Hand-over note after a visit to a chandler who fits out sail-training ships.

He wants the register for a towed ship's log: the instrument at the stern rail that a towed line turns, and that shows the distance run. He will take 600 a year.

**Line.** His rotator turns 900 times a nautical mile, anticlockwise seen from astern, at 10 to 18 knots. The line pulls 200 N, and 400 N in a snatch; nothing may bend. Its hook is 12 mm thick.

**Rail.** The register hangs from a 20 mm lanyard, seized so hard that it cannot follow the line. The register must swing at least 90° either way from it. It stows endwise through an opening of 80 x 60 mm. The mate lifts it with one hand: 1.2 kg at most.

**Reading.** Three hands in a row, for one, ten and a hundred miles a turn, all clockwise, within 2%. The reading must stay when the line goes slack. He fits his own dial plate, with three 28 mm circles, and needs 3 mm of depth for it under the hands. We supply the first and last hand, which must pull off and go back on. The middle one is his, with a sprung 3 mm eye.

**Deck.** Salt spray comes up from the wake. It need not be watertight. The mate oils it daily from above without opening it, and opens the works with a flat screwdriver.

**Money.** Works cost up to €220, and tooling up to €10,000 in all.

**Means.** We turn, mill, cut gears, do sheet work and assemble. Outside we have foundries for sand, investment and die casting, moulders, press shops, laser cutters, platers, spring makers, and dealers in bearings and fasteners.

The designer's answer:

**What the line asks**

At 18 knots the line turns 18 x 900 / 60 = 270 times a minute, at 10 knots 150. It brings two things to one eye: a pull of up to 400 N, and a small torque that has to be counted. The layout keeps them apart. The pull goes from eye to lanyard through a few stout pieces, and the gears get only the turning.

**From 900 turns to one mile**

The spindle lies along the tow and the hands face up, so the motion must turn a corner. A single-start worm does that and divides by 30. Two pairs of 8 and 44 teeth follow: 30 x 5.5 x 5.5 = 907.5 turns a mile.

Two worms would give exactly 900, but the second wheel's axis would lie flat again, away from the dial. A bevel pair would need four stages of 5.5 where the worm needs two, and would not lock against the wheels. The worm has module 0.5 on a 6 mm pitch diameter, so its lead angle is atan(0.5 / 6) = 4.8°. The wheels can't drive it, which holds the reading while the line is still.

The 44-tooth wheels have module 0.8 and measure 37.4 mm, in a trough 40 mm wide inside. At module 1 they would be 9 mm larger, and the register about 81 mm wide, wider than the opening.

**Three hands, all clockwise**

One 6:60 mesh for each decade looks simplest. Even at module 0.8 its wheel is nearly 50 mm across, which makes the register some 84 mm wide. The hands would stand 26.4 mm apart, too close for 28 mm circles, and would turn in opposite ways.

I use two meshes a decade, 18:6 and 20:6, which make exactly 10 and keep the direction. The idlers run on fixed studs, one in each plate. Module 1 would space the hands about 26 mm apart; module 1.25 gives 15.55 + 16.8 = 32.35 mm.

The supplied hands are phosphor bronze with a slit eye, 3.00 mm on a 3.02 mm arbor tip, so they pull off and push back on. The middle arbor ends in the same bare tip. The hands ride 5 mm above the top plate.

**Keeping the pull off the gears**

A plain collar under the spindle's head would rub with about 200 N x 0.15 x 7.5 mm = 0.23 N·m, which would hold back the rotator and try to roll the register over. A bought 51100 ball thrust bearing takes the pull instead.

The pull runs from the tow eye through a 3 mm cross pin into the 10 mm stainless spindle, then through the bearing, a bronze bush, the housing, the cap and the frame to the bail. In a snatch:

- the cross pin, taken as solid, sees 400 / (2 x 7.07) = 28 MPa in double shear;
- the two M4 cap screws see 400 / (2 x 8.8) = 23 MPa;
- the housing's rim hangs on a lip in the cap with 59 mm² of flat contact, 7 MPa. The solder there only has to keep it in place.

A pin in the spindle's head, 7 mm off the axis, pushes the arm of a dog on the worm shaft. It passes torque but no pull, and allows for end float. The price is some 305° of free turn when the line reverses, less than a thousandth of a mile.

**A bail at the sides**

Since the lanyard can't follow the line, the register swings in a bail. Its pivots lie on the spindle's axis, so the pull lines the two up. A bail astride the top and bottom would span about 42 mm of works plus 13 mm on each side, 68 mm in all. Turned on its side that would still pass the opening, but the bail would cross the dial. At the sides it makes the register 72 mm wide over the screw heads. The arch clears the tip of the nose by 7 mm. The ring is bored 26 mm for the lanyard and the tow eye 17 mm for the hook.

**A closed trough between two plates**

An open frame would be lighter: the half-round floor weighs about π x 21.5 x 147 x 3 mm³ of brass, 250 g. But spray comes from below, so I close it and drain it with three 3 mm holes. The arbors stand between two 1.9 mm brass plates 18 mm apart, with 0.3 mm of end play. Windows in the plates save about 46 g.

Oil goes in from above at three places: the balls, the worm's bush and the worm.

**Making 600 a year**

Dies for a cored trough and a bail would use up the tooling money, so the frame, bail and tow eye are sand cast from loose patterns, the bail in aluminium bronze and the others in brass. This asks for draft, 3 mm walls and stock on the seats.

The wheels, arbors, cap, housing and sleeve are turned from free-cutting brass, and the teeth are hobbed. Three wheel sizes serve six places. Bushes and worm wheel are bronze; spindle, worm shaft and drive pin are stainless steel. Plates, dog and hands are laser cut, then reamed where a shaft or pin must fit.

The worm's centre distance, 10.6 mm, depends on two set-ups of the frame. The one that reams the worm's seat therefore locates on the two dowel holes, 83 mm apart, and not on a cast face.

Bought parts are the thrust bearing, slotted M4 screws, grooved pins, a coiled spring pin, a rivet and two clips.

**Putting it together**

1. Press the wheels on their arbors and pinions, and the studs into the plates. Pack the plates' pivot holes and the idlers' bores with waterproof grease. Stand the ten-mile arbor in the lower plate, since its wheel lies under the idler's, and clip the idlers on.
2. Press the worm bush into the frame, drive in the pins and screw down the lower plate.
3. Slide the worm shaft aft through its bush and press on the dog.
4. Stand the other arbors in place, lower the top plate over them and screw it down, then fit the hands.
5. Solder the housing into the cap. Add bush, bearing, spindle, sleeve and tow eye.
6. Slide the cap onto the frame and screw it. Hang the bail last.

**Check against the brief**

- Reading within 2%: met. 907.5 turns against 900 reads 0.8% short.
- Hands for 1, 10 and 100 miles, all clockwise: met. The right-handed worm turns the first hand clockwise from an anticlockwise line, and each decade keeps that.
- Reading kept on a slack line: missed. The lead angle keeps the wheels from turning the worm, but a line that untwists beyond the 305° of free turn takes the reading back, by a mile in 907.5 turns. A pawl must stop the worm shaft from turning back. Its ratchet, spring and place have to be worked out, and whether the held line then kinks has to be tested.
- Dial: met for room. Centres are 32.35 mm apart, and over 4 mm is free between the stud head and the hands. Nothing on the register holds the dial, so he must fasten it to the top plate.
- Hands removable, bare 3 mm tip for his own: met.
- Opening 80 x 60 mm: met, 72 x 51.5 mm.
- Swing of 90° either way: met, over 170°.
- Lanyard and hook: met, 20 mm in a 26 mm ring and 12 mm in a 17 mm eye.
- 400 N without bending: to be tested. I estimate 75 MPa in the bail's arch and ring, where cast brass may yield at 80. The bail is therefore cast in aluminium bronze, which costs more but yields at about 180. The tow eye, still in that brass with cheeks 2.7 mm thick, and the 4.3 mm necks of the pivot screws have yet to be worked out in bending; if either comes near its yield, it must be made thicker or of a stronger metal. A snatch also draws the bail's eyes in about as far as the frame's bosses, and the test must show that the register still swings then.
- Mass of 1.2 kg: missed, at about 1.4 kg. The closed floor and the stronger bail cost it. A bezel would only surround the dial and add 337 x 3 x 5 mm³ of brass, 43 g, so there is none. Ahead of the pivots, over 107 of its 147 mm, the floor must become 0.5 mm sheet, which saves 250 x 107 / 147 x 2.5 / 3 = 152 g; aft of that it carries the pull and stays cast. The last 50 g or so, and the ribs that then carry the lower plate, must come out of the housing and the bulkhead, some 210 g together. How the sheet joins the casting, and how thin those two can be, has to be worked out.
- Oiling from above: met for the thrust bearing, the worm's bush and the worm. The slow arbors under the dial have no oil holes of their own and get oil only when the dial is off. Their pivots are therefore packed with waterproof grease at assembly, and the spray test must show how long it lasts. Salt spray: to be tested.
- Flat screwdriver for the works: met, three slotted M4 screws hold the top plate. Renewing the thrust bearing also means driving out the eye's pin and replacing the sleeve's rivet.
- Cost and tooling: not costed. Loose patterns, shared wheels and stock fasteners serve them, but before release our own work and the suppliers' prices must be added up against €220 apiece and €10,000 for tooling.

Other weak spots: the decade meshes have a contact ratio of only about 1.1, the price of 6-leaf pinions. The worm's mesh may end up 0.24 mm wide if all errors add. Both kinds of mesh must still be worked out at their widest centres. The hands stand above the dial with no rim or glass to guard them; the chandler must be asked whether his dial can bring a guard.

The model below has no pawl yet, its floor is all cast, and its housing and bulkhead have their full weight. I won't release it before the bail, the pawl and the grease have passed their tests, the strengths, meshes and costs left open above are worked out, and the weight is down to 1.2 kg.

design.py (build123d, millimetres) builds the pieces and their assembly, and ends with product, the parts list, where each made piece names the folder of its shop programs. Its other words: bodies: what moves as one, the first standing still; joins: how the copies of a body hold; joints: a tree, each at 0 in the pose drawn; holds_by: the pair that keeps a setting, or hand, or load; stops: copies that meet at the end of a range; couples: gears, screws, belts and cables; order: each copy with the way it comes from, and how far; show: about six seconds of the product at work; stands: false if it is held, hung or bolted down; mounted: what a wall, door or bench holds; carries: the load of its use; yearly: how many are made in a year; spec: the ratings, loads, sizes and flows of such a product. Part 1 of 2:

FILE: design.py
"""Taffrail log register: counts the turns of a towed rotator as nautical miles.

Places are given as x across, y forward from the frame's shoulder, and z from the spindle's axis toward the hands.
"""
from math import acos, asin, atan, atan2, cos, degrees, pi, radians, sin, sqrt, tan
from typing import NamedTuple

from build123d import *


# Fits and standard parts
RUN, TIGHT, END_PLAY = 0.05, 0.04, 0.3  # on the shaft's diameter; along it
CLOSING = 0.03  # a bush is reamed larger by as much as its press fit closes it
EDGE, RELIEF, DRAFT = 0.2, 1.3, 1.5
SHEET = 1.9
SCREW, SCREW_PITCH, SCREW_HEAD, SCREW_HEAD_H = 4, 0.7, 7, 2.8  # DIN 86, M4
SCREW_CLEAR = 4.5  # ISO 273, medium
PIN, RIVET_HOLE, RIVET_HEAD, RIVET_HEAD_H = 3, 3.1, 5.2, 1.8  # ISO 8741 grooved pin, ISO 8750 spring pin, DIN 660 rivet
THRUST_OD, THRUST_H, THRUST_WASHER = 24, 9, 2.5  # ISO 104 thrust bearing 51100
CLIP_GROOVE, CLIP_GROOVE_W, CLIP_OD, CLIP_T = 1.9, 0.55, 4.5, 0.5  # DIN 6799

# Frame
FRAME_R, NOSE_Y = 23, 156.5
WALL, DECK, BULKHEAD, CAST_FILLET = 3, 10, 9.5, 2
SPIGOT_D, SPIGOT_EDGE, SPIGOT_L, SPIGOT_BORE, SPIGOT_FLOOR = 43, 0.5, 12, 34, -2
PIVOT_Y, BOSS_D, BOSS_X = 39, 15.5, 26.5
NOSE_BOSS_W, NOSE_BOSS_Y, NOSE_BOSS_Z = 9, 162.5, -4
FLOOR = -8  # upper face of the lower plate
PADS_Y, PAD_L, PAD_W, PAD_HOLE_X = (50, 133), 20, 9, 6
DECK_TAP, PAD_TAP, DOWEL_L = 9.5, 8, 8
DRAIN_D, DRAINS_Y = 3, (14, 60, 143)  # ahead of the bulkhead and of each pad

# Plates
TOP = DECK + SHEET
PLATE_R, PLATE_GAP = 22, 0.3
WINDOW_W, WINDOW_R, SPINE_W = 27, 1, 10
WINDOWS_Y, SPLIT_WINDOW_Y = [(27.5, 35), (47, 56), (67.5, 85), (134, 158.5)], (101, 117)
CORNER_SCREWS = [(-17, 5), (17, 5)]
STEADY_D, STEADY_PINS = 2, [(11.5, 5), (0, 161.5)]  # they locate the top plate
NOSE_SCREW_Y = 167.5
OIL_Y, OIL_D, OIL_MOUTH, DRIP_Y, DRIP_D = 4, 3, 5.5, 13.5, 2.5
LOWER_W, LOWER_Y = 30, (15, 151)
LOWER_WINDOWS_Y, LOWER_WINDOW_W = [(26, 35), (66, 72), (82, 89), (99, 122)], 22

# Bail
ARM_X, ARM_W, ARM_H = 29.5, 4, 7
ARCH_Y, ARCH_RISE, ARCH_H, CROWN_W, CROWN_H = 153, 36.5, 12, 5.5, 15.5  # a half ellipse that swells toward the neck
BAIL_EYE_D, BAIL_EYE_W, BAIL_BLEND = 15.5, 6.6, 20
SWING = 175.5  # until the bail meets the tow eye
RING_Y, RING_BORE, RING_W, RING_H = 228, 26, 4.8, 8
NECK = [(180, 43, 12), (185, 37.5, 13), (189, 30, 12), (192.5, 23, 10), (197.5, 16.5, 7.5), (204, 14.5, 6.5), (208.5, 16, 6.5), (212.5, 21, 6.5), (218, 27.5, 6)]  # y, width, depth
ELLIPTIC, FULL = sqrt(0.5), 1.5  # fullness of an oval section
TRUNNION_D, TRUNNION_L, TRUNNION_HEAD, TRUNNION_HEAD_H, TRUNNION_DOME = 8, 7.5, 10, 2, 8
TRUNNION_THREAD, TRUNNION_PITCH, TRUNNION_NECK, TRUNNION_THREAD_L = 5, 0.5, 4.3, 6.5
TRUNNION_SLOT, TRUNNION_SLOT_DEPTH = 1, 1.2

# Cap, housing and spindle
CAP_D, CAP_L, BEAD_D, BEAD_W, BAND_W, CAP_SCREW_Y = 47, 26.5, 51.5, 3.6, 3.4, -7.5
CAP_ROUND, BAND_GROOVE_W, BAND_GROOVE_DEPTH = 1, 0.9, 0.3
KNURL_PITCH, KNURL_DEPTH, BAND_SLANT = 0.8, 0.3, 15
LIP_L, RIM_L, SOLDER_GAP = 6, 2.5, 0.1  # the housing's rim hangs on a lip in the cap
HOUSING_D, HOUSING_END, HOUSING_R, HOUSING_OIL_Y, HOUSING_OIL_D, HOUSING_OIL_MOUTH = 41.5, -55.5, 6, -36.5, 4, 7
CHAMBER_D, HOUSING_FLOOR = 37.5, 6  # drained at the floor
THRUST_Y = HOUSING_OIL_Y - THRUST_H / 2  # the balls lie under the oil hole
THRUST_SEAT, THRUST_RECESS, CUP_D, CUP_FLOOR = THRUST_OD + 0.1, 1.5, 27, 2  # the bush's head holds the bearing clear of the floor
SPINDLE_D, SPINDLE_END, HEAD_D, HEAD_L = 10, -92, 20, 7
BUSH_D, BUSH_SHOULDER, BUSH_END, SLEEVE_BORE = 13, 16, -65.5, 14
DRIVE_R, DRIVE_D, DRIVE_TIP_Y, DRIVE_POINT = 7, 4, -14, 3.4
SLEEVE_D, SEAM_Y, RIVET_Y = 17.5, -80, -69.5
SHANK_D, EYE_PIN_Y, SHANK_Y, EYE_ROOT_Y, EYE_Y, EYE_END = 18, -86.5, -90, -98.5, -115, -128
EYE_W, EYE_BORE, EYE_H, EYE_CHEEK_R, EYE_CHEEK_ANGLE = 22.4, 17, 8, 15.5, 30


class Gear(NamedTuple):
    module: float
    teeth: int
    shift: float
    tip: float


# Train: 30 x 5.5 x 5.5 = 907.5 turns a mile, then 18/6 x 20/6 = 10 to each further hand
PRESSURE, BACKLASH = 20, 0.08
WORM_WHEEL = Gear(0.5, 30, 0, 16)
FINE_PINION, LARGE_WHEEL = Gear(0.8, 8, 0.5, 8.5), Gear(0.8, 44, 0.45, 37.4)
DECADE_PINION = Gear(1.25, 6, 0.65, 10.95)  # contact ratio 1.1 with both wheels
IDLER_WHEEL, COUNT_WHEEL = Gear(1.25, 18, -0.1, 24.75), Gear(1.25, 20, -0.1, 27.25)  # involute teeth of a stock hob
WORM_PITCH_D, WORM_AHEAD, WORM_NECK, WORM_WHEEL_W, WORM_SLACK = 6, 4, 4.5, 4, 0.1
WORM_LEAD, LEAD_ANGLE = pi * WORM_WHEEL.module, degrees(atan(WORM_WHEEL.module / WORM_PITCH_D))
WORM_D = WORM_PITCH_D + 2 * WORM_WHEEL.module
JOURNAL_D, COLLAR_D, COLLAR_L = 6, 8, 1.5
WORM_BUSH_D, WORM_BUSH_Y, WORM_BUSH_NOSE, FLANGE_D, FLANGE_L = 10, (-17, 8), 8.5, 12, 2
OIL_GROOVE_D, OIL_FEED_D = 8.6, 2  # a ring groove leads the oil to the bush's holes at any angle
DOG_R, DOG_T, DOG_REACH, DOG_ARM, DOG_RIDGE = 4.25, 3.42, 10.5, 2.4, 0.1
SECOND_Y, FINE_CENTRES, IDLER_CENTRES, COUNT_CENTRES = 40, 21.5, 15.55, 16.8
HAND_SPACING = IDLER_CENTRES + COUNT_CENTRES
WORM_X = (WORM_PITCH_D + WORM_WHEEL.module * WORM_WHEEL.teeth) / 2 + WORM_SLACK
WORM_Y = SECOND_Y - sqrt(FINE_CENTRES**2 - WORM_X**2)
MILES_Y, TENS_Y, HUNDREDS_Y = (SECOND_Y + FINE_CENTRES + k * HAND_SPACING for k in range(3))
LOW_IDLER_Y, HIGH_IDLER_Y = MILES_Y + IDLER_CENTRES, TENS_Y + IDLER_CENTRES
ARBORS = [(WORM_X, WORM_Y), *((0, y) for y in (SECOND_Y, MILES_Y, TENS_Y, HUNDREDS_Y))]

# Wheels and arbors: rims, hubs, and the heights of the rims' undersides and of the pinions
WHEEL_T, WHEEL_L, IDLER_WHEEL_L, HUB_D = 2, 5, 3.5, 8
SECOND_Z, MILES_Z, TENS_Z, HUNDREDS_Z = 4.7, 2, -6.8, 2.8
HIGH_PINION_Z, SECOND_PINION_Z, MILES_PINION_Z = (4, 8.2), (1.2, SECOND_Z), (-5, MILES_Z + WHEEL_T - WHEEL_L)
FOOT_D, PIVOT_D, SEAT_D, SMALL_SEAT_D, BODY_D, TIP_D = 3, 4, 5, 4.5, 5.7, 3
STUD_D, STUD_SEAT, STUD_HEAD, STUD_HEAD_H, STUD_PROUD = 3, 4, 7.5, 0.5, 0.6
IDLER_LEAVES_L, IDLER_L = 3.2, 6.9

# Hands, on the miles and hundreds arbors; the tens arbor stands bare
HAND_Z, HAND_T = TOP + 5, 1.52
HAND_W, HAND_TIP, HAND_TIP_W, HAND_TAIL, HAND_SLIT = 6.4, 8.5, 1.4, 12, 1
HAND_GRIP, HUNDREDS_HAND_ANGLE = 0.02, 190  # the slit eye springs by so much and stays elastic


def stepped(start, *steps, edge=EDGE):
    """Outline (radius, z) of turned steps, each (diameter, where it ends), with the outer corners broken."""
    points, sizes = [], [0, *(d for d, _ in steps), 0]
    for (d, end), before, after in zip(steps, sizes, sizes[2:]):
        if d > before + 2 * edge:
            points += [(d / 2 - edge, start), (d / 2, start + edge)]
        else:  # a slight rise is a lead-in for a press fit
            points += [(d / 2, start + 0.6 * (d > before))]
        points += [(d / 2, end - edge), (d / 2 - edge, end)] if d > after + 2 * edge else [(d / 2, end)]
        start = end
    return points


def turned(outline, bore=0):
    """Revolves an outline; a third number in a point is the radius of the round that leads to it."""
    points = [(bore / 2, outline[0][1]), *outline, (bore / 2, outline[-1][1])]
    with BuildPart() as part:
        with BuildSketch(Plane.XZ):
            with BuildLine():
                for a, b in zip(points, points[1:] + points[:1]):
                    if len(b) > 2:
                        RadiusArc(a[:2], b[:2], -b[2])
                    else:
                        Line(a[:2], b)
            make_face()
        revolve(axis=Axis.Z)
    return part.part


def toothed(gear):
    """Involute outline with a tooth on +X."""
    pitch_r = gear.module * gear.teeth / 2
    base, root, tip = pitch_r * cos(radians(PRESSURE)), pitch_r + (gear.shift - 1.25) * gear.module, gear.tip / 2
    thickness = gear.module * (pi / 2 + 2 * gear.shift * tan(radians(PRESSURE))) - BACKLASH

    def involute(r):
        angle = acos(min(base / r, 1))
        return tan(angle) - angle

    def flank(r, tooth, side):
        angle = 2 * pi * tooth / gear.teeth + side * (thickness / 2 / pitch_r + involute(pitch_r) - involute(r))
        return r * cos(angle), r * sin(angle)

    foot = max(base, root + 0.3 * gear.module)
    with BuildLine() as tooth:
        for side in (-1, 1):
            Spline([flank(foot + (tip - foot) * f, 0, side) for f in (0, 0.1, 0.3, 0.6, 1)])
        RadiusArc(flank(tip, 0, -1), flank(tip, 0, 1), -tip)
        ThreePointArc(flank(foot, 0, 1), (root * cos(pi / gear.teeth), root * sin(pi / gear.teeth)), flank(foot, 1, -1))
    return Face(Wire([place * edge for place in PolarLocations(0, gear.teeth).local_locations for edge in tooth.edges()]))


def trough(radius, lean, start, top):
    """Half round under the axis, with leaning sides above it and a round nose."""
    side = radius + top * tan(radians(lean))
    with BuildPart() as part:
        with BuildSketch(Plane.XZ.offset(-NOSE_Y)) as section:
            with BuildLine():
                Polyline((-radius, 0), (-side, top), (side, top), (radius, 0))
                ThreePointArc((radius, 0), (0, -radius), (-radius, 0))
            make_face()
        extrude(amount=NOSE_Y - start)
        half = split(section.sketch, Plane.YZ, mode=Mode.PRIVATE)
        revolve(half.faces(), Axis((0, NOSE_Y, 0), (0, 0, 1)), 180)
    return part.part


def frame_room(stock=0, top=DECK + 5):
    """The hollow of the trough, round the two pads and the boss of the nose screw."""
    with BuildPart() as nose_boss:
        with BuildSketch(Plane.XY.offset(NOSE_BOSS_Z)):
            SlotCenterPoint((0, NOSE_Y + FRAME_R), (0, NOSE_BOSS_Y), NOSE_BOSS_W)
        extrude(amount=2 * FRAME_R)
        fillet(nose_boss.edges().group_by(Axis.Z)[0], 3)
    with BuildPart() as room:
        add(trough(FRAME_R - WALL, DRAFT, 0, top))
        split(bisect_by=Plane((0, BULKHEAD, 0), z_dir=(0, 1, tan(radians(DRAFT)))))
        fillet([e for e in room.faces().sort_by(Axis.Y)[0].edges() if e.center().Z < top - 1], CAST_FILLET)
        with BuildSketch(Plane.XY.offset(FLOOR - SHEET + stock)):
            with Locations([(0, y) for y in PADS_Y]):
                SlotOverall(PAD_L, PAD_W)
        extrude(amount=-FRAME_R, taper=-DRAFT, mode=Mode.SUBTRACT)
        fillet([e for e in room.edges(Select.LAST) if e.center().Z < FLOOR - SHEET - 3 and not (e.geom_type == GeomType.LINE and abs((e % 0).Z) > 0.5)], CAST_FILLET)
        add(nose_boss.part, mode=Mode.SUBTRACT)
    return room.part


def frame_outside(stock=0, start=0):
    with BuildPart() as body:
        add(trough(FRAME_R, -DRAFT, start, DECK + stock))
        with Locations((0, PIVOT_Y, 0)):
            Cylinder(BOSS_D / 2, 2 * (BOSS_X + stock), rotation=(0, 90, 0))
        fillet([e for e in body.edges(Select.NEW) if abs(e.center().X) < BOSS_X - 1], 1.5)
    return body.part


SPIGOT = [*stepped(-SPIGOT_L, (SPIGOT_D - RUN, 0), edge=SPIGOT_EDGE)[:2], ((SPIGOT_D - RUN) / 2, 0)]


def make_frame():
    with BuildPart() as part:
        add(frame_outside())
        add(frame_room(), mode=Mode.SUBTRACT)
        add(turned(SPIGOT), rotation=(-90, 0, 0))
        with Locations(Plane.XZ.offset(SPIGOT_L)):
            CounterBoreHole(WORM_BUSH_D / 2, SPIGOT_BORE / 2, SPIGOT_L + SPIGOT_FLOOR, SPIGOT_L + BULKHEAD + 1)
        with Locations((0, CAP_SCREW_Y, 0)):
            Cylinder(SCREW / 2, SPIGOT_D, rotation=(0, 90, 0), mode=Mode.SUBTRACT)
        with Locations((0, PIVOT_Y, 0)):
            Cylinder(TRUNNION_THREAD / 2, 2 * BOSS_X, rotation=(0, 90, 0), mode=Mode.SUBTRACT)
        with Locations([(*at, DECK) for at in (*CORNER_SCREWS, (0, NOSE_SCREW_Y))]):
            Hole(SCREW / 2, DECK_TAP)
        with Locations([(*at, DECK) for at in STEADY_PINS]):
            Hole(STEADY_D / 2, DOWEL_L)
        with Locations((0, OIL_Y, DECK)):
            Hole(OIL_D / 2, DECK)
        with Locations([(-PAD_HOLE_X, y, FLOOR - SHEET) for y in PADS_Y]):
            Hole(SCREW / 2, PAD_TAP)
        with Locations([(PAD_HOLE_X, y, FLOOR - SHEET) for y in PADS_Y]):
            Hole(PIN / 2, DOWEL_L)
        with Locations([(0, y, -FRAME_R) for y in DRAINS_Y]):
            Cylinder(DRAIN_D / 2, 4 * WALL, mode=Mode.SUBTRACT)
    return part.part


DOWEL_PLAY = 0.03, 0.2  # a plate's aft pin locates it, the forward one only aims
TOP_PLATE_HOLES = [
    *((at, PIVOT_D) for at in ARBORS),
    ((0, HIGH_IDLER_Y), STUD_SEAT),
    *((at, SCREW_CLEAR) for at in (*CORNER_SCREWS, (0, NOSE_SCREW_Y))),
    *((at, STEADY_D + play) for at, play in zip(STEADY_PINS, DOWEL_PLAY)),
    ((0, OIL_Y), OIL_MOUTH),
    ((0, DRIP_Y), DRIP_D),
]
LOWER_PLATE_HOLES = [
    *((at, FOOT_D) for at in ARBORS),
    ((0, LOW_IDLER_Y), STUD_SEAT),
    *(((-PAD_HOLE_X, y), SCREW_CLEAR) for y in PADS_Y),
    *(((PAD_HOLE_X, y), PIN + play) for y, play in zip(PADS_Y, DOWEL_PLAY)),
]


def make_top_plate():
    with BuildPart() as part:
        with BuildSketch() as blank:
            with Locations((0, NOSE_Y)):
                Circle(PLATE_R)
                Rectangle(2 * PLATE_R, NOSE_Y - PLATE_GAP, align=(Align.CENTER, Align.MAX))
            fillet(blank.vertices().group_by(Axis.Y)[0], WINDOW_R)
            for aft, fore in WINDOWS_Y:
                with Locations((0, (aft + fore) / 2)):
                    RectangleRounded(WINDOW_W, fore - aft, WINDOW_R, mode=Mode.SUBTRACT)
            aft, fore = SPLIT_WINDOW_Y
            with Locations((0, (aft + fore) / 2)), GridLocations((WINDOW_W + SPINE_W) / 2, 0, 2, 1):
                RectangleRounded((WINDOW_W - SPINE_W) / 2, fore - aft, WINDOW_R, mode=Mode.SUBTRACT)
            for at, d in TOP_PLATE_HOLES:
                with Locations(at):
                    Circle(d / 2, mode=Mode.SUBTRACT)
        extrude(amount=SHEET)
    return part.part


def make_lower_plate():
    aft, fore = LOWER_Y
    with BuildPart() as part:
        with BuildSketch():
            with Locations((0, (aft + fore) / 2)):
                RectangleRounded(LOWER_W, fore - aft, 2)
            for aft, fore in LOWER_WINDOWS_Y:
                with Locations((0, (aft + fore) / 2)):
                    RectangleRounded(LOWER_WINDOW_W, fore - aft, 2, mode=Mode.SUBTRACT)
            for at, d in LOWER_PLATE_HOLES:
                with Locations(at):
                    Circle(d / 2, mode=Mode.SUBTRACT)
        extrude(amount=SHEET)
    return part.part


def oval(width, depth, fullness=FULL):
    """Its sides lean in by one degree from the parting."""
    shoulder = (width - depth * tan(radians(1))) / 2
    with BuildLine() as rim:
        for x, y in ((1, 1), (-1, 1), (-1, -1), (1, -1)):
            Bezier([(x * width / 2, 0), (x * shoulder, y * depth / 2), (0, y * depth / 2)][:: x * y], weights=[1, fullness, 1])
    return Face(rim.wire())


def bail_body():
    """Crown and ring are deep and full, so that a snatch of the line stays under half the cast bronze's yield."""
    blend_y, bulge = PIVOT_Y + BAIL_BLEND, (BAIL_EYE_W - ARM_W) / 2
    with BuildPart() as neck:
        for y, width, depth in NECK:
            with BuildSketch(Plane.XZ.offset(-y)):
                Ellipse(width / 2, depth / 2)
        loft()
        with BuildSketch():
            with Locations((0, ARCH_Y)):
                Ellipse(ARM_X, ARCH_RISE)
            with Locations((0, RING_Y)):
                Circle((RING_BORE + RING_W) / 2)
        extrude(amount=CROWN_H, both=True, mode=Mode.SUBTRACT)
    with BuildPart() as arm:
        for part_way, swell in ((0, 1), (0.1, 0.95), (0.45, 0.42), (0.85, 0.04), (1, 0)):
            with BuildSketch(Plane.XZ.offset(-PIVOT_Y - part_way * BAIL_BLEND)):
                with Locations((ARM_X + swell * bulge, 0)):
                    add(oval(ARM_W + 2 * swell * bulge, ARM_H + swell * (BAIL_EYE_D - ARM_H), ELLIPTIC))
        loft()
        with BuildSketch(Plane.XZ.offset(-PIVOT_Y)):
            with Locations((ARM_X + bulge, 0)):
                add(oval(BAIL_EYE_W, BAIL_EYE_D, ELLIPTIC))
            split(bisect_by=Plane.XZ, keep=Keep.BOTTOM)
        revolve(axis=Axis((0, PIVOT_Y, 0), (1, 0, 0)), revolution_arc=180)
        for y, depth, fullness in ((blend_y, ARM_H, ELLIPTIC), (ARCH_Y, ARCH_H, FULL)):
            with BuildSketch(Plane.XZ.offset(-y)):
                with Locations((ARM_X, 0)):
                    add(oval(ARM_W, depth, fullness))
        loft()
    with BuildPart() as part:
        for angle in range(0, 181, 15):
            c, s = cos(radians(angle)), sin(radians(angle))
            with BuildSketch(Plane((ARM_X * c, ARCH_Y + ARCH_RISE * s), (ARCH_RISE * c, ARM_X * s), (ARM_X * s, -ARCH_RISE * c))):
                add(oval(ARM_W + s**2 * (CROWN_W - ARM_W), ARCH_H + s * (CROWN_H - ARCH_H)))
        loft()
        with BuildSketch(Plane.YZ):
            with Locations((RING_Y + (RING_BORE + RING_W) / 2, 0)):
                add(oval(RING_W, RING_H))
        revolve(axis=Axis((0, RING_Y, 0), (0, 0, 1)))
        add(neck.part)
        with Locations(Rot(0, 0, 0), Rot(0, 180, 0)):
            add(arm.part)
    return part.part


def make_bail():
    with BuildPart() as part:
        add(bail_body())
        with Locations((0, PIVOT_Y)):
            Cylinder(TRUNNION_D / 2, 3 * ARM_X, rotation=(0, 90, 0), mode=Mode.SUBTRACT)
    return part.part


PIVOT_SCREW = stepped(-TRUNNION_THREAD_L, (TRUNNION_THREAD, -RELIEF), (TRUNNION_NECK, 0), (TRUNNION_D - 2 * RUN, TRUNNION_L), edge=0.3)[:-2]
PIVOT_SCREW += [(TRUNNION_D / 2 - RUN, TRUNNION_L), (TRUNNION_HEAD / 2, TRUNNION_L), (TRUNNION_HEAD / 2, TRUNNION_L + 0.5), (1, TRUNNION_L + TRUNNION_HEAD_H, TRUNNION_DOME)]


def make_pivot_screw():
    with BuildPart() as part:
        add(turned(PIVOT_SCREW))
        with Locations((0, 0, TRUNNION_L + TRUNNION_HEAD_H)):
            Box(TRUNNION_HEAD, TRUNNION_SLOT, 2 * TRUNNION_SLOT_DEPTH, mode=Mode.SUBTRACT)
    return part.part

CAP = [
    (CAP_D / 2 - CAP_ROUND, -CAP_L), (CAP_D / 2, CAP_ROUND - CAP_L, CAP_ROUND), (CAP_D / 2, -BEAD_W),
    (BEAD_D / 2 - CAP_ROUND, -BEAD_W), (BEAD_D / 2, CAP_ROUND - BEAD_W, CAP_ROUND), (BEAD_D / 2, -CAP_ROUND), (BEAD_D / 2 - CAP_ROUND, 0, CAP_ROUND),
]
LIP_D, LIP_Y, BAND_Y = HOUSING_D + SOLDER_GAP, LIP_L - CAP_L, BAND_W - CAP_L
CAP_BORE = [(SPIGOT_D / 2 + EDGE, 0), (SPIGOT_D / 2, -EDGE), (SPIGOT_D / 2, LIP_Y), (LIP_D / 2, LIP_Y), (LIP_D / 2, -CAP_L)]
KNURLS = [(BEAD_D, (-BEAD_W, 0), 0), (CAP_D, (-CAP_L, BAND_Y), BAND_SLANT)]

def make_cap():
    """Along Z, with its mouth at 0."""
    with BuildPart() as part:
        add(turned(CAP))
        add(turned(CAP_BORE[::-1]), mode=Mode.SUBTRACT)
        with BuildSketch(Plane.XY.offset(BAND_Y)):
            Circle(BEAD_D / 2)
            Circle(CAP_D / 2 - BAND_GROOVE_DEPTH, mode=Mode.SUBTRACT)
        extrude(amount=BAND_GROOVE_W, mode=Mode.SUBTRACT)
        for d, (aft, fore), slant in KNURLS:
            with BuildPart(mode=Mode.PRIVATE) as flute:
                with BuildSketch(Plane.XY.rotated((-slant, 0, 0))):
                    with Locations((d / 2, 0)):
                        RegularPolygon(KNURL_DEPTH, 4)
                extrude(amount=(fore - aft) / 2 + 0.3, both=True)
            with Locations((0, 0, (aft + fore) / 2)), PolarLocations(0, round(pi * d / KNURL_PITCH), 0.5):
                add(flute.part, mode=Mode.SUBTRACT)
        with Locations((0, 0, CAP_SCREW_Y)):
            Cylinder(SCREW_CLEAR / 2, BEAD_D, rotation=(0, 90, 0), mode=Mode.SUBTRACT)
    return part.part


HOUSING_L, RIM_D = LIP_Y + RIM_L - HOUSING_END, SPIGOT_D - SOLDER_GAP
HOUSING = [(HOUSING_D / 2 - HOUSING_R, 0), (HOUSING_D / 2, HOUSING_R, HOUSING_R), *stepped(0, (HOUSING_D, HOUSING_L - RIM_L), (RIM_D, HOUSING_L))[2:]]
HOUSING_DRAIN_Z = HOUSING_FLOOR + DRAIN_D / 2 + EDGE


def make_housing():
    """Along Z, with its closed end at 0."""
    with BuildPart() as part:
        add(turned(HOUSING))
        with Locations((0, 0, HOUSING_L)):
            Hole(CHAMBER_D / 2, HOUSING_L - HOUSING_FLOOR)
        with Locations((0, 0, HOUSING_FLOOR)):
            CounterSinkHole(BUSH_D / 2, BUSH_D / 2 + 2 * EDGE, counter_sink_angle=90)
        with Locations(Plane((0, -HOUSING_D / 2, HOUSING_OIL_Y - HOUSING_END), z_dir=(0, -1, 0))):
            CounterSinkHole(HOUSING_OIL_D / 2, HOUSING_OIL_MOUTH / 2, HOUSING_D / 4, 90)
        with Locations(Plane((0, HOUSING_D / 2, HOUSING_DRAIN_Z), z_dir=(0, 1, 0))):
            Hole(DRAIN_D / 2, HOUSING_D / 4)
    return part.part


FLOOR_Y, CUP_Y = HOUSING_END + HOUSING_FLOOR, THRUST_Y + THRUST_RECESS
SPINDLE_BUSH = stepped(BUSH_END, (BUSH_D - 0.2, HOUSING_END), (BUSH_D + TIGHT, FLOOR_Y), (BUSH_SHOULDER, THRUST_Y - CUP_FLOOR), (CUP_D, CUP_Y))


def make_spindle_bush():
    """Pressed in from inside, so that the pull of the line seats its shoulder."""
    with BuildPart() as part:
        add(turned(SPINDLE_BUSH, SPINDLE_D + CLOSING))
        with Locations((0, 0, CUP_Y)):
            Hole(THRUST_SEAT / 2, THRUST_RECESS)
    return part.part


HEAD_Y = THRUST_Y + THRUST_H
SPINDLE = stepped(SPINDLE_END - HEAD_Y, (SPINDLE_D - RUN, -THRUST_WASHER - 1), (SPINDLE_D, 0), (HEAD_D, HEAD_L), edge=0.4)


def make_spindle():
    """Along Z, with the underside of its head at 0."""
    with BuildPart() as part:
        add(turned(SPINDLE))
        with Locations((DRIVE_R, 0, HEAD_L)):
            CounterSinkHole(PIN / 2, PIN / 2 + EDGE, HEAD_L, 90)
        for y, d in ((RIVET_Y, RIVET_HOLE), (EYE_PIN_Y, PIN)):
            with Locations((0, 0, y - HEAD_Y)):
                Cylinder(d / 2, HEAD_D, rotation=(90, 0, 0), mode=Mode.SUBTRACT)
    return part.part


DRIVE_L = DRIVE_TIP_Y - HEAD_Y - HEAD_L
DRIVE_PIN = [*stepped(0.5 - HEAD_L, (PIN + TIGHT, 0), (DRIVE_D, DRIVE_L))[:-2], (DRIVE_D / 2, DRIVE_L - DRIVE_POINT), (0.1, DRIVE_L)]


def make_drive_pin():
    """Along Z, with its shoulder at 0; the point slides off the dog's ridge as the cap goes on."""
    return turned(DRIVE_PIN)


SLEEVE_Y = SEAM_Y + END_PLAY
SLEEVE_L, SLEEVE_RECESS = HOUSING_END - END_PLAY - SLEEVE_Y, HOUSING_END - BUSH_END + 0.3
SLEEVE = stepped(0, (SLEEVE_D, SLEEVE_L), edge=0.4)


def make_sleeve():
    with BuildPart() as part:
        add(turned(SLEEVE))
        with Locations((0, 0, SLEEVE_L)):
            CounterBoreHole(SPINDLE_D / 2, SLEEVE_BORE / 2, SLEEVE_RECESS)
        with Locations((0, 0, RIVET_Y - SLEEVE_Y)):
            Cylinder(RIVET_HOLE / 2, SLEEVE_D, rotation=(90, 0, 0), mode=Mode.SUBTRACT)
    return part.part


SOCKET_DEPTH = SEAM_Y - SPINDLE_END + 1


def eye_body(stock=0):
    """About the eye's centre, with the shank toward +Y."""
    root = EYE_ROOT_Y - EYE_Y
    with BuildPart() as part:
        with BuildSketch() as head:
            with BuildLine():
                Line((0, root), (SHANK_D / 2, root))
                TangentArc((EYE_W / 2, 0), (SHANK_D / 2, root), tangent=(0, 1))
                cheek = JernArc((EYE_W / 2, 0), (0, -1), EYE_CHEEK_R, -EYE_CHEEK_ANGLE)
                JernArc(cheek @ 1, cheek % 1, (cheek @ 1).X / cos(radians(EYE_CHEEK_ANGLE)), EYE_CHEEK_ANGLE - 90)
                mirror(about=Plane.YZ)
            make_face()
            fillet(head.vertices().group_by(Axis.Y)[-1].filter_by(lambda v: abs(v.X) > 1), 2)
            Circle(EYE_BORE / 2, mode=Mode.SUBTRACT)
        extrude(amount=EYE_H / 2, both=True, taper=2)
        fillet([e for e in part.edges() if abs(e.center().Z) > EYE_H / 2 - 0.1], 1.1)
        with BuildSketch(Plane.XZ.offset(EYE_Y - SHANK_Y)) as shank:
            Circle(SHANK_D / 2)
        with BuildSketch(Plane.XZ.offset(2 - root)):
            Ellipse(SHANK_D / 2 - 0.5, EYE_H / 2 - 0.5)
        loft()
        extrude(shank.sketch, SHANK_Y - SEAM_Y - stock)
    return part.part


def make_tow_eye():
    with BuildPart() as part:
        add(eye_body())
        with Locations(Plane((0, SEAM_Y - EYE_Y, 0), z_dir=(0, 1, 0))):
            Hole(SPINDLE_D / 2, SOCKET_DEPTH)
        with Locations((0, EYE_PIN_Y - EYE_Y, 0)):
            Cylinder(PIN / 2, SHANK_D + 1, mode=Mode.SUBTRACT)
    return part.part


WORM_BUSH = stepped(WORM_BUSH_Y[0], (WORM_BUSH_NOSE, SPIGOT_FLOOR - FLANGE_L), (FLANGE_D, SPIGOT_FLOOR), (WORM_BUSH_D + TIGHT, WORM_BUSH_Y[1]), edge=0.4)


def make_worm_bush():
    with BuildPart() as part:
        add(turned(WORM_BUSH, JOURNAL_D + CLOSING))
        with BuildSketch(Plane.XY.offset(OIL_Y)):
            Circle(FLANGE_D / 2)
            Circle(OIL_GROOVE_D / 2, mode=Mode.SUBTRACT)
        extrude(amount=OIL_D / 2, both=True, mode=Mode.SUBTRACT)
        with Locations((0, 0, OIL_Y)):
            Cylinder(OIL_FEED_D / 2, FLANGE_D, rotation=(90, 0, 0), mode=Mode.SUBTRACT)
    return part.part


DOG_Y, COLLAR_Y = WORM_BUSH_Y[0] - END_PLAY / 2, WORM_BUSH_Y[1] + END_PLAY / 2
WORM_ENDS = DRIP_Y - DRIP_D / 2, WORM_Y + WORM_AHEAD  # it begins under the drip hole, and screws the oil on to its wheel
WORM_SHAFT = stepped(DOG_Y - DOG_T - 0.6, (SMALL_SEAT_D + TIGHT, DOG_Y), (JOURNAL_D - RUN, COLLAR_Y), (COLLAR_D, COLLAR_Y + COLLAR_L), (WORM_NECK, WORM_ENDS[0]), (WORM_D, WORM_ENDS[1]))
WORM_DEPTH = 2.25 * WORM_WHEEL.module
WORM_GROOVE = WORM_LEAD / 2 + BACKLASH - 2.5 * WORM_WHEEL.module * tan(radians(PRESSURE))  # width at its root


def make_worm_shaft():
    """Right-handed, single start; the thread's crest lies on +X at the wheel."""
    start, root, reach = WORM_Y - 6.5 * WORM_LEAD, WORM_D / 2 - WORM_DEPTH, WORM_DEPTH + 0.1
    mouth = WORM_GROOVE + 2 * reach * tan(radians(PRESSURE))
    with BuildPart() as turn:
        with BuildSketch(Plane.XZ):
            Polygon((root, -WORM_GROOVE / 2), (root + reach, -mouth / 2), (root + reach, mouth / 2), (root, WORM_GROOVE / 2), align=None)
        sweep(path=Helix(WORM_LEAD, WORM_LEAD, root, mode=Mode.PRIVATE), is_frenet=True)
    with BuildPart() as part:
        add(turned(WORM_SHAFT))
        for k in range(10):
            with Locations((0, 0, start + k * WORM_LEAD)):
                add(turn.part, mode=Mode.SUBTRACT)
    return part.part


BEVEL_R = DOG_ARM / 2 + 0.2  # of the two 45 degree bevels that leave the ridge
BEVEL_X, BEVEL_Y = (DOG_R + BEVEL_R, DOG_REACH + BEVEL_R), DOG_RIDGE / 2 + BEVEL_R


def dog_outline():
    with BuildSketch() as outline:
        Circle(DOG_R)
        SlotCenterPoint((DOG_REACH / 2, 0), (DOG_REACH - DOG_ARM / 2, 0), DOG_ARM)
        fillet(outline.vertices().filter_by_position(Axis.X, DOG_R - 1, DOG_R), 0.5)
    return outline.sketch


def make_dog():
    """One arm along +X, with a ridge toward the drive pin."""
    with BuildPart() as part:
        extrude(dog_outline(), DOG_T)
        with BuildSketch():
            with Locations([(sum(BEVEL_X) / 2, s * BEVEL_Y) for s in (-1, 1)]):
                SlotCenterToCenter(BEVEL_X[1] - BEVEL_X[0], 2 * BEVEL_R)
        extrude(amount=BEVEL_R - 0.1, taper=45, mode=Mode.SUBTRACT)
        with Locations((0, 0, DOG_T)):
            CounterSinkHole(SMALL_SEAT_D / 2, SMALL_SEAT_D / 2 + EDGE, counter_sink_angle=90)
    return part.part


WORM_WHEEL_BLANK = stepped(-WORM_WHEEL_W / 2, (WORM_WHEEL.tip, WORM_WHEEL_W / 2), (HUB_D, HIGH_PINION_Z[0]))


def make_worm_wheel():
    twist = degrees(WORM_WHEEL_W * tan(radians(LEAD_ANGLE)) / (WORM_WHEEL.module * WORM_WHEEL.teeth / 2))
    face = Pos(0, 0, -WORM_WHEEL_W / 2) * Rot(0, 0, -twist / 2) * toothed(WORM_WHEEL)
    with BuildPart() as part:
        add(Solid.extrude_linear_with_rotation(face, (0, 0, 0), (0, 0, WORM_WHEEL_W), twist))
        Cylinder(HUB_D / 2, HIGH_PINION_Z[0], align=(Align.CENTER, Align.CENTER, Align.MIN))
        with Locations((0, 0, HIGH_PINION_Z[0])):
            CounterSinkHole(SEAT_D / 2, SEAT_D / 2 + EDGE, counter_sink_angle=90)
    return part.part


def wheel(gear, bore, length=WHEEL_L):
    """The hub holds the rim square on its arbor."""
    with BuildPart() as part:
        extrude(toothed(gear), WHEEL_T, dir=(0, 0, 1))
        Cylinder(HUB_D / 2, length, align=(Align.CENTER, Align.CENTER, Align.MIN))
        Hole(bore / 2)
        chamfer(part.edges(Select.LAST).filter_by(GeomType.CIRCLE), EDGE)
    return part.part


def make_large_wheel():
    return wheel(LARGE_WHEEL, SEAT_D)


def make_idler_wheel():
    return wheel(IDLER_WHEEL, SEAT_D, IDLER_WHEEL_L)


def make_count_wheel():
    return wheel(COUNT_WHEEL, SMALL_SEAT_D)


def with_leaves(outline, gear, z, bore=0):
    """A turned blank with a pinion cut on it between the heights z."""
    with BuildPart() as part:
        add(turned(outline, bore))
        with BuildSketch(Plane.XY.offset(z[0])):
            Circle(gear.tip)
            add(toothed(gear._replace(tip=gear.tip + 0.1)), mode=Mode.SUBTRACT)
        extrude(amount=z[1] - z[0], mode=Mode.SUBTRACT)
    return part.part


SEAT, SMALL_SEAT, SHOULDER_Z = SEAT_D + TIGHT, SMALL_SEAT_D + TIGHT, DECK - END_PLAY / 2
FOOT = FLOOR - SHEET, (FOOT_D - RUN, FLOOR + END_PLAY / 2)
SHORT_PIVOT = [(PIVOT_D - RUN, TOP)]
HAND_PIVOT = [(PIVOT_D - RUN, HAND_Z), (TIP_D + HAND_GRIP, HAND_Z + HAND_T + 0.4)]
WORM_ARBOR = stepped(*FOOT, (SEAT_D - 0.2, -WORM_WHEEL_W / 2), (SEAT, HIGH_PINION_Z[0]), (FINE_PINION.tip, HIGH_PINION_Z[1]), (SEAT_D, SHOULDER_Z), *SHORT_PIVOT)
SECOND_ARBOR = stepped(*FOOT, (SEAT_D, SECOND_PINION_Z[0]), (FINE_PINION.tip, SECOND_PINION_Z[1]), (SEAT, SHOULDER_Z), *SHORT_PIVOT)
MILES_ARBOR = stepped(*FOOT, (BODY_D, MILES_PINION_Z[0]), (DECADE_PINION.tip, MILES_PINION_Z[1]), (SEAT, SHOULDER_Z), *HAND_PIVOT)
TENS_ARBOR = stepped(*FOOT, (SMALL_SEAT, TENS_Z + WHEEL_L), (BODY_D, HIGH_PINION_Z[0]), (DECADE_PINION.tip, HIGH_PINION_Z[1]), (SEAT_D, SHOULDER_Z), *HAND_PIVOT)
HUNDREDS_ARBOR = stepped(*FOOT, (SMALL_SEAT_D - 0.2, HUNDREDS_Z - 1), (SMALL_SEAT, HUNDREDS_Z + WHEEL_L), (BODY_D, SHOULDER_Z), *HAND_PIVOT)


def make_worm_arbor():
    return with_leaves(WORM_ARBOR, FINE_PINION, HIGH_PINION_Z)


def make_second_arbor():
    return with_leaves(SECOND_ARBOR, FINE_PINION, SECOND_PINION_Z)


def make_miles_arbor():
    return with_leaves(MILES_ARBOR, DECADE_PINION, MILES_PINION_Z)


def make_tens_arbor():
    return with_leaves(TENS_ARBOR, DECADE_PINION, HIGH_PINION_Z)


def make_hundreds_arbor():
    return turned(HUNDREDS_ARBOR)


IDLER = stepped(0, (DECADE_PINION.tip, IDLER_LEAVES_L), (SEAT, IDLER_L))
CLIP_Z = SHEET + STUD_PROUD + IDLER_L + END_PLAY
STUD = stepped(-STUD_HEAD_H, (STUD_HEAD, 0), (STUD_SEAT + TIGHT, SHEET + STUD_PROUD), (STUD_D - RUN, CLIP_Z), (CLIP_GROOVE, CLIP_Z + CLIP_GROOVE_W), (STUD_D - RUN, CLIP_Z + 1.6), edge=0.15)


def make_idler_pinion():
    return with_leaves(IDLER, DECADE_PINION, (0, IDLER_LEAVES_L), STUD_D + CLOSING)


def make_idler_stud():
    return turned(STUD)


def make_hand(eye=TIP_D):
    """Points along +Y; the slit lets the eye spring onto the arbor."""
    prong = (HAND_W - HAND_SLIT) / 2
    with BuildPart() as part:
        with BuildSketch():
            with BuildLine():
                Line((0, 0), (HAND_SLIT / 2, 0))
                Line((HAND_SLIT / 2, 0), (HAND_SLIT / 2, prong / 2 - HAND_TAIL))
                JernArc((HAND_SLIT / 2, prong / 2 - HAND_TAIL), (0, -1), prong / 2, 180)
                Line((HAND_W / 2, prong / 2 - HAND_TAIL), (HAND_W / 2, 0))
                shoulder = JernArc((HAND_W / 2, 0), (0, 1), HAND_W, 32)
                taper = TangentArc(shoulder @ 1, (HAND_TIP_W / 2, HAND_TIP - HAND_TIP_W / 2), tangent=shoulder % 1)
                RadiusArc(taper @ 1, (0, HAND_TIP), -HAND_TIP_W / 2)
                mirror(about=Plane.YZ)
            make_face()
            Circle(eye / 2, mode=Mode.SUBTRACT)
        extrude(amount=HAND_T, dir=(0, 0, 1))
    return part.part


# Bought parts
def make_screw(length):
    with BuildPart() as part:
        with BuildSketch(Plane.XZ):
            with BuildLine():
                rim = Polyline((0, SCREW_HEAD_H), (0, -length), (SCREW / 2 - 0.4, -length), (SCREW / 2, 0.4 - length), (SCREW / 2, 0), (SCREW_HEAD / 2, 0))
                TangentArc(rim @ 0, rim @ 1, tangent=(1, 0))
            make_face()
        revolve(axis=Axis.Z)
        with Locations((0, 0, SCREW_HEAD_H)):
            Box(SCREW_HEAD, 1, SCREW_HEAD_H, mode=Mode.SUBTRACT)
    return part.part


def make_dowel(d):
    """The ridges beside the grooves are drawn as a plain tight length"""
    return turned(stepped(0, (d + TIGHT, DOWEL_L / 2), (d, DOWEL_L), edge=0.3))


def make_spring_pin():
    """As fitted; its coils are drawn solid"""
    return turned(stepped(0, (PIN + TIGHT, SHANK_D), edge=0.3))


def make_rivet():
    with BuildPart() as part:
        with BuildSketch(Plane.XZ):
            with BuildLine():
                rim = Polyline((0, RIVET_HEAD_H), (0, -SLEEVE_D / 2), (PIN / 2, -SLEEVE_D / 2), (PIN / 2, 0), (RIVET_HEAD / 2, 0))
                TangentArc(rim @ 0, rim @ 1, tangent=(1, 0))
            make_face()
        revolve(axis=Axis.Z)
        mirror(about=Plane.XY.offset(-SLEEVE_D / 2))
    return part.part


def make_clip():
    with BuildPart() as part:
        with BuildSketch():
            Circle(CLIP_OD / 2)
            Circle(CLIP_GROOVE / 2, mode=Mode.SUBTRACT)
            Rectangle(CLIP_OD, 0.85 * CLIP_GROOVE, align=(Align.MIN, Align.CENTER), mode=Mode.SUBTRACT)
        extrude(amount=CLIP_T)
    return part.part


def make_thrust_race():
    """The housing washer with the balls and their cage."""
    return turned(stepped(0, (THRUST_OD, THRUST_WASHER), (THRUST_OD - 2, THRUST_H - THRUST_WASHER)), SPINDLE_D + 1)


def make_thrust_washer():
    return turned(stepped(THRUST_H - THRUST_WASHER, (THRUST_OD, THRUST_H)), SPINDLE_D)


def point(x, y, z):
    return [x, -z, y - EYE_END]


def flat(x, y, z, turn=0, over=False):
    """Place of a piece whose Z stands on the plates; over turns it upside down."""
    return Pos(*point(x, y, z)) * Rot(90, 0, 0) * Rot(0, 0, turn) * Rot(180 * over, 0, 0)


def inline(y, x=0):
    """Place of a piece whose Z runs forward."""
    return Pos(*point(x, y, 0))


def sideways(x, y):
    """Place of a screw that goes in from the side."""
    return Pos(*point(x, y, 0)) * Rot(0, 90 if x > 0 else -90, 0)


def gap(gear, toward=-90):
    """The turn that sets a gap between two teeth toward the pinion."""
    return toward + 180 / gear.teeth


TO_SECOND = degrees(atan2(SECOND_Y - WORM_Y, -WORM_X))
LOW_IDLER_Z, HIGH_IDLER_Z = FLOOR + STUD_PROUD + END_PLAY / 2, DECK - STUD_PROUD - END_PLAY / 2 - IDLER_L
DOG_ANGLE = -degrees(asin(((DRIVE_D + DOG_ARM) / 2 + RUN) / DRIVE_R))  # the arm lies ahead of the drive pin
IDLERS = [(LOW_IDLER_Y, LOW_IDLER_Z), (HIGH_IDLER_Y, HIGH_IDLER_Z)]

if __name__ == "__main__":
    large_wheel, idler_wheel, count_wheel = make_large_wheel(), make_idler_wheel(), make_count_wheel()
    idler_pinion, stud, clip, hand = make_idler_pinion(), make_idler_stud(), make_clip(), make_hand()
    pivot_screw, screw, short_screw, dowel, steady_pin = make_pivot_screw(), make_screw(8), make_screw(6), make_dowel(PIN), make_dowel(STEADY_D)
    assembly = Compound(children=[
        flat(0, 0, 0) * make_bail(),  # Bail-1
        flat(0, 0, 0) * make_frame(),  # Frame-1
        *[sideways(x, PIVOT_Y) * pivot_screw for x in (-BOSS_X, BOSS_X)],  # Pivot screw
        flat(0, 0, FLOOR - SHEET) * make_lower_plate(),  # Lower plate-1
        *[flat(PAD_HOLE_X, y, FLOOR - DOWEL_L) * dowel for y in PADS_Y],  # Dowel
        *[flat(-PAD_HOLE_X, y, FLOOR) * screw for y in PADS_Y],  # Screw
        *[flat(*at, TOP - DOWEL_L - EDGE) * steady_pin for at in STEADY_PINS],  # Steady pin
        flat(0, 0, DECK) * make_top_plate(),  # Top plate-1

        *[flat(*at, TOP, slot) * screw for at, slot in zip((*CORNER_SCREWS, (0, NOSE_SCREW_Y)), (30, -15, 45))],  # Screw
        inline(0) * make_cap(),  # Cap-1
        *[sideways(x, CAP_SCREW_Y) * short_screw for x in (-CAP_D / 2, CAP_D / 2)],  # Short screw
        inline(HOUSING_END) * make_housing(),  # Housing-1
        inline(0) * make_spindle_bush(),  # Spindle bush-1
        inline(THRUST_Y) * make_thrust_race(),  # Thrust race-1
        inline(THRUST_Y) * make_thrust_washer(),  # Thrust washer-1
        inline(HEAD_Y) * make_spindle(),  # Spindle-1
        inline(HEAD_Y + HEAD_L, DRIVE_R) * make_drive_pin(),  # Drive pin-1
        inline(SLEEVE_Y) * make_sleeve(),  # Sleeve-1
        flat(0, RIVET_Y, SLEEVE_D / 2) * make_rivet(),  # Rivet-1
        flat(0, EYE_Y, 0) * make_tow_eye(),  # Tow eye-1
        flat(0, EYE_PIN_Y, -SHANK_D / 2) * make_spring_pin(),  # Eye pin-1
        inline(0) * make_worm_bush(),  # Worm bush-1
        inline(0) * make_worm_shaft(),  # Worm shaft-1
        inline(DOG_Y - DOG_T) * Rot(0, 0, DOG_ANGLE) * make_dog(),  # Dog-1
        flat(WORM_X, WORM_Y, 0, gap(WORM_WHEEL, 180)) * make_worm_wheel(),  # Worm wheel-1
        flat(WORM_X, WORM_Y, 0, TO_SECOND) * make_worm_arbor(),  # Worm arbor-1
        flat(0, SECOND_Y, 0, 90) * make_second_arbor(),  # Second arbor-1
        flat(0, SECOND_Y, SECOND_Z, gap(LARGE_WHEEL, TO_SECOND + 180)) * large_wheel,  # Large wheel-1
        flat(0, MILES_Y, 0, 90) * make_miles_arbor(),  # Miles arbor-1
        flat(0, MILES_Y, MILES_Z + WHEEL_T, gap(LARGE_WHEEL), True) * large_wheel,  # Large wheel-2
        flat(0, TENS_Y, 0, 90) * make_tens_arbor(),  # Tens arbor-1
        flat(0, TENS_Y, TENS_Z, gap(COUNT_WHEEL)) * count_wheel,  # Count wheel-1
        flat(0, HUNDREDS_Y, 0) * make_hundreds_arbor(),  # Hundreds arbor-1
        flat(0, HUNDREDS_Y, HUNDREDS_Z, gap(COUNT_WHEEL)) * count_wheel,  # Count wheel-2
        *[flat(0, y, z, 90) * idler_pinion for y, z in IDLERS],  # Idler pinion
        *[flat(0, y, z + IDLER_LEAVES_L, gap(IDLER_WHEEL)) * idler_wheel for y, z in IDLERS],  # Idler wheel
        flat(0, LOW_IDLER_Y, FLOOR - SHEET) * stud,  # Idler stud-1
        flat(0, HIGH_IDLER_Y, TOP, over=True) * stud,  # Idler stud-2
        flat(0, LOW_IDLER_Y, FLOOR - SHEET + CLIP_Z) * clip,  # Clip-1
        flat(0, HIGH_IDLER_Y, TOP - CLIP_Z, over=True) * clip,  # Clip-2
        flat(0, MILES_Y, HAND_Z) * hand,  # Hand-1
        flat(0, HUNDREDS_Y, HAND_Z, HUNDREDS_HAND_ANGLE) * hand,  # Hand-2
    ])

FORWARD, AFT, FRONT, BACK, LEFT, RIGHT = [0, 0, 1], [0, 0, -1], [0, -1, 0], [0, 1, 0], [-1, 0, 0], [1, 0, 0]
CAST, CAST_BRONZE, BAR, PLATE, BRONZE, STAINLESS = "brass CC754S", "aluminium bronze CC331G", "brass C360", "brass C260", "phosphor bronze", "stainless steel 316"
MADE = {
    CAST: ["Frame", "Tow eye"],
    CAST_BRONZE: ["Bail"],
    BAR: ["Cap", "Housing", "Sleeve", "Pivot screw", "Idler stud", "Worm arbor", "Second arbor", "Miles arbor", "Tens arbor", "Hundreds arbor",
          "Idler pinion", "Large wheel", "Idler wheel", "Count wheel"],
    PLATE: ["Top plate", "Lower plate", "Dog"],
    BRONZE: ["Spindle bush", "Worm bush", "Worm wheel", "Hand"],
    STAINLESS: ["Spindle", "Worm shaft", "Drive pin"],
}
FINISH = {CAST_BRONZE: "bronze", BRONZE: "bronze", STAINLESS: "stainless steel"}
TURNS_A_MILE = WORM_WHEEL.teeth * (LARGE_WHEEL.teeth / FINE_PINION.teeth) ** 2
TRAIN = [  # joint, its place, its wheel, and the pinion that drives it
    ("second", SECOND_Y, "Large wheel-1", LARGE_WHEEL, "Worm arbor-1", FINE_PINION),
    ("miles", MILES_Y, "Large wheel-2", LARGE_WHEEL, "Second arbor-1", FINE_PINION),
    ("low idler", LOW_IDLER_Y, "Idler wheel-1", IDLER_WHEEL, "Miles arbor-1", DECADE_PINION),
    ("tens", TENS_Y, "Count wheel-1", COUNT_WHEEL, "Idler pinion-1", DECADE_PINION),
    ("high idler", HIGH_IDLER_Y, "Idler wheel-2", IDLER_WHEEL, "Tens arbor-1", DECADE_PINION),
    ("hundreds", HUNDREDS_Y, "Count wheel-2", COUNT_WHEEL, "Idler pinion-2", DECADE_PINION),
]
PRESSED = {
    "worm wheel": ["Worm arbor-1", "Worm wheel-1"],
    "second": ["Second arbor-1", "Large wheel-1"],
    "miles": ["Miles arbor-1", "Large wheel-2"],
    "low idler": ["Idler pinion-1", "Idler wheel-1"],
    "tens": ["Tens arbor-1", "Count wheel-1"],
    "high idler": ["Idler pinion-2", "Idler wheel-2"],
    "hundreds": ["Hundreds arbor-1", "Count wheel-2"],
}


def thread(male, d, pitch, start, end):
    return {"male": male, "d": d, "pitch": pitch, "from": start, "to": end}


def bought(name, material="stainless steel"):
    return {"bought": name, "finish": material, "material": material}


def bought_screw(length):
    return {**bought(f"slotted round head screw DIN 86 M4x{length}", "brass"), "threads": [thread(True, SCREW, SCREW_PITCH, [0, 0, 0], [0, 0, -length])]}


def put(copies, way=None, travel=40):
    return {"put": copies.split(", "), **({"from": way, "travel": travel} if way else {})}


pieces = {name: {"folder": name.lower().replace(" ", "_"), "material": material, "finish": FINISH.get(material, "brass")} for material, names in MADE.items() for name in names}
pieces["Pivot screw"]["threads"] = [thread(True, TRUNNION_THREAD, TRUNNION_PITCH, [0, 0, -RELIEF], [0, 0, -TRUNNION_THREAD_L])]
pieces["Frame"]["threads"] = [thread(False, TRUNNION_THREAD, TRUNNION_PITCH, [s * BOSS_X, PIVOT_Y, 0], [s * (FRAME_R - WALL), PIVOT_Y, 0]) for s in (-1, 1)]

product = {
    "name": "Taffrail log register",
    "yearly": 600,
    "pieces": {
        **pieces,
        "Screw": bought_screw(8), "Short screw": bought_screw(6),
        "Dowel": bought(f"reverse-taper grooved pin ISO 8741 {PIN}x{DOWEL_L}"),
        "Steady pin": bought(f"reverse-taper grooved pin ISO 8741 {STEADY_D}x{DOWEL_L}"),
        "Eye pin": bought(f"coiled spring pin ISO 8750 {PIN}x{SHANK_D} A4"),
        "Rivet": bought(f"RIVET {PIN}x{SLEEVE_D}", "brass"),  # named and drawn as set; it is bought 22 long with one head
        "Clip": bought(f"DIN6799 {CLIP_GROOVE}"),
        **{name: bought("ball thrust bearing 51100, 10 x 24 x 9") for name in ("Thrust race", "Thrust washer")},
    },
    "bodies": {
        "bail": ["Bail-1"],
        "frame": ["Frame-1", "Top plate-1", "Lower plate-1", "Cap-1", "Housing-1", "Spindle bush-1", "Worm bush-1", "Thrust race-1",
                  *(f"Screw-{k}" for k in range(1, 6)), *(f"{name}-{k}" for name in ("Short screw", "Pivot screw", "Dowel", "Steady pin", "Idler stud", "Clip") for k in (1, 2))],
        "spindle": ["Spindle-1", "Drive pin-1", "Thrust washer-1", "Sleeve-1", "Rivet-1", "Tow eye-1", "Eye pin-1"],
        "worm": ["Worm shaft-1", "Dog-1"],
        **PRESSED,
        "miles": [*PRESSED["miles"], "Hand-1"],
        "hundreds": [*PRESSED["hundreds"], "Hand-2"],
    },
    "joins": [
        # Each of these seats is knurled or grooved, and is drawn smooth
        *([*pair, "press"] for pair in (
            *PRESSED.values(), ("Dog-1", "Worm shaft-1"), ("Idler stud-1", "Lower plate-1"), ("Idler stud-2", "Top plate-1"),
            ("Worm bush-1", "Frame-1"), ("Spindle bush-1", "Housing-1"), ("Drive pin-1", "Spindle-1"),
            *((f"{pin}-{k}", "Frame-1") for pin in ("Dowel", "Steady pin") for k in (1, 2)))),
        ["Eye pin-1", "Tow eye-1", "press"], ["Eye pin-1", "Spindle-1", "press"],
        # The slit hands are pushed on at zero and grip by friction; a run is the difference of two readings
        ["Hand-1", "Miles arbor-1", "press"], ["Hand-2", "Hundreds arbor-1", "press"],
        ["Housing-1", "Cap-1", "solder"],  # soft-soldered on a jig that pegs the oil hole square to the screw holes; the rim carries the pull
        # Every thread is set with a locking compound that hand tools can undo
        *([screw, "Frame-1", "glue"] for screw in (
            "Pivot screw-1", "Pivot screw-2", "Short screw-1", "Short screw-2", "Screw-1", "Screw-2", "Screw-3", "Screw-4", "Screw-5")),
    ],
    "joints": [
        {"name": "swing", "type": "hinge", "on": "bail", "moves": "frame", "at": point(0, PIVOT_Y, 0), "axis": RIGHT, "range": [-SWING, SWING], "holds_by": "load"},  # swings free; the pull of the line aims it
        *({"name": name, "type": "hinge", "on": "frame", "moves": name, "at": point(0, 0, 0), "axis": FORWARD} for name in ("spindle", "worm")),
        {"name": "worm wheel", "type": "hinge", "on": "frame", "moves": "worm wheel", "at": point(WORM_X, WORM_Y, 0), "axis": FRONT},
        *({"name": name, "type": "hinge", "on": "frame", "moves": name, "at": point(0, y, 0), "axis": FRONT} for name, y, *_ in TRAIN),
    ],
    # The eye is taken as lying flat; on edge it stops the bail 2 to 3 degrees sooner
    "stops": [{"joint": "swing", "at": at, "between": ["Tow eye-1", "Bail-1"]} for at in (-SWING, SWING)],
    "couples": [
        {"follows": "worm", "drive": "spindle", "ratio": 1, "between": ["Dog-1", "Drive pin-1"]},  # no gears, but a pin that pushes an arm
        {"follows": "worm wheel", "drive": "worm", "ratio": 1 / WORM_WHEEL.teeth, "between": ["Worm wheel-1", "Worm shaft-1"]},
        *({"follows": name, "drive": drive, "ratio": -leaves.teeth / gear.teeth, "between": [driven, pinion]}
          for (name, _, driven, gear, pinion, leaves), drive in zip(TRAIN, ["worm wheel", *(row[0] for row in TRAIN)])),
    ],
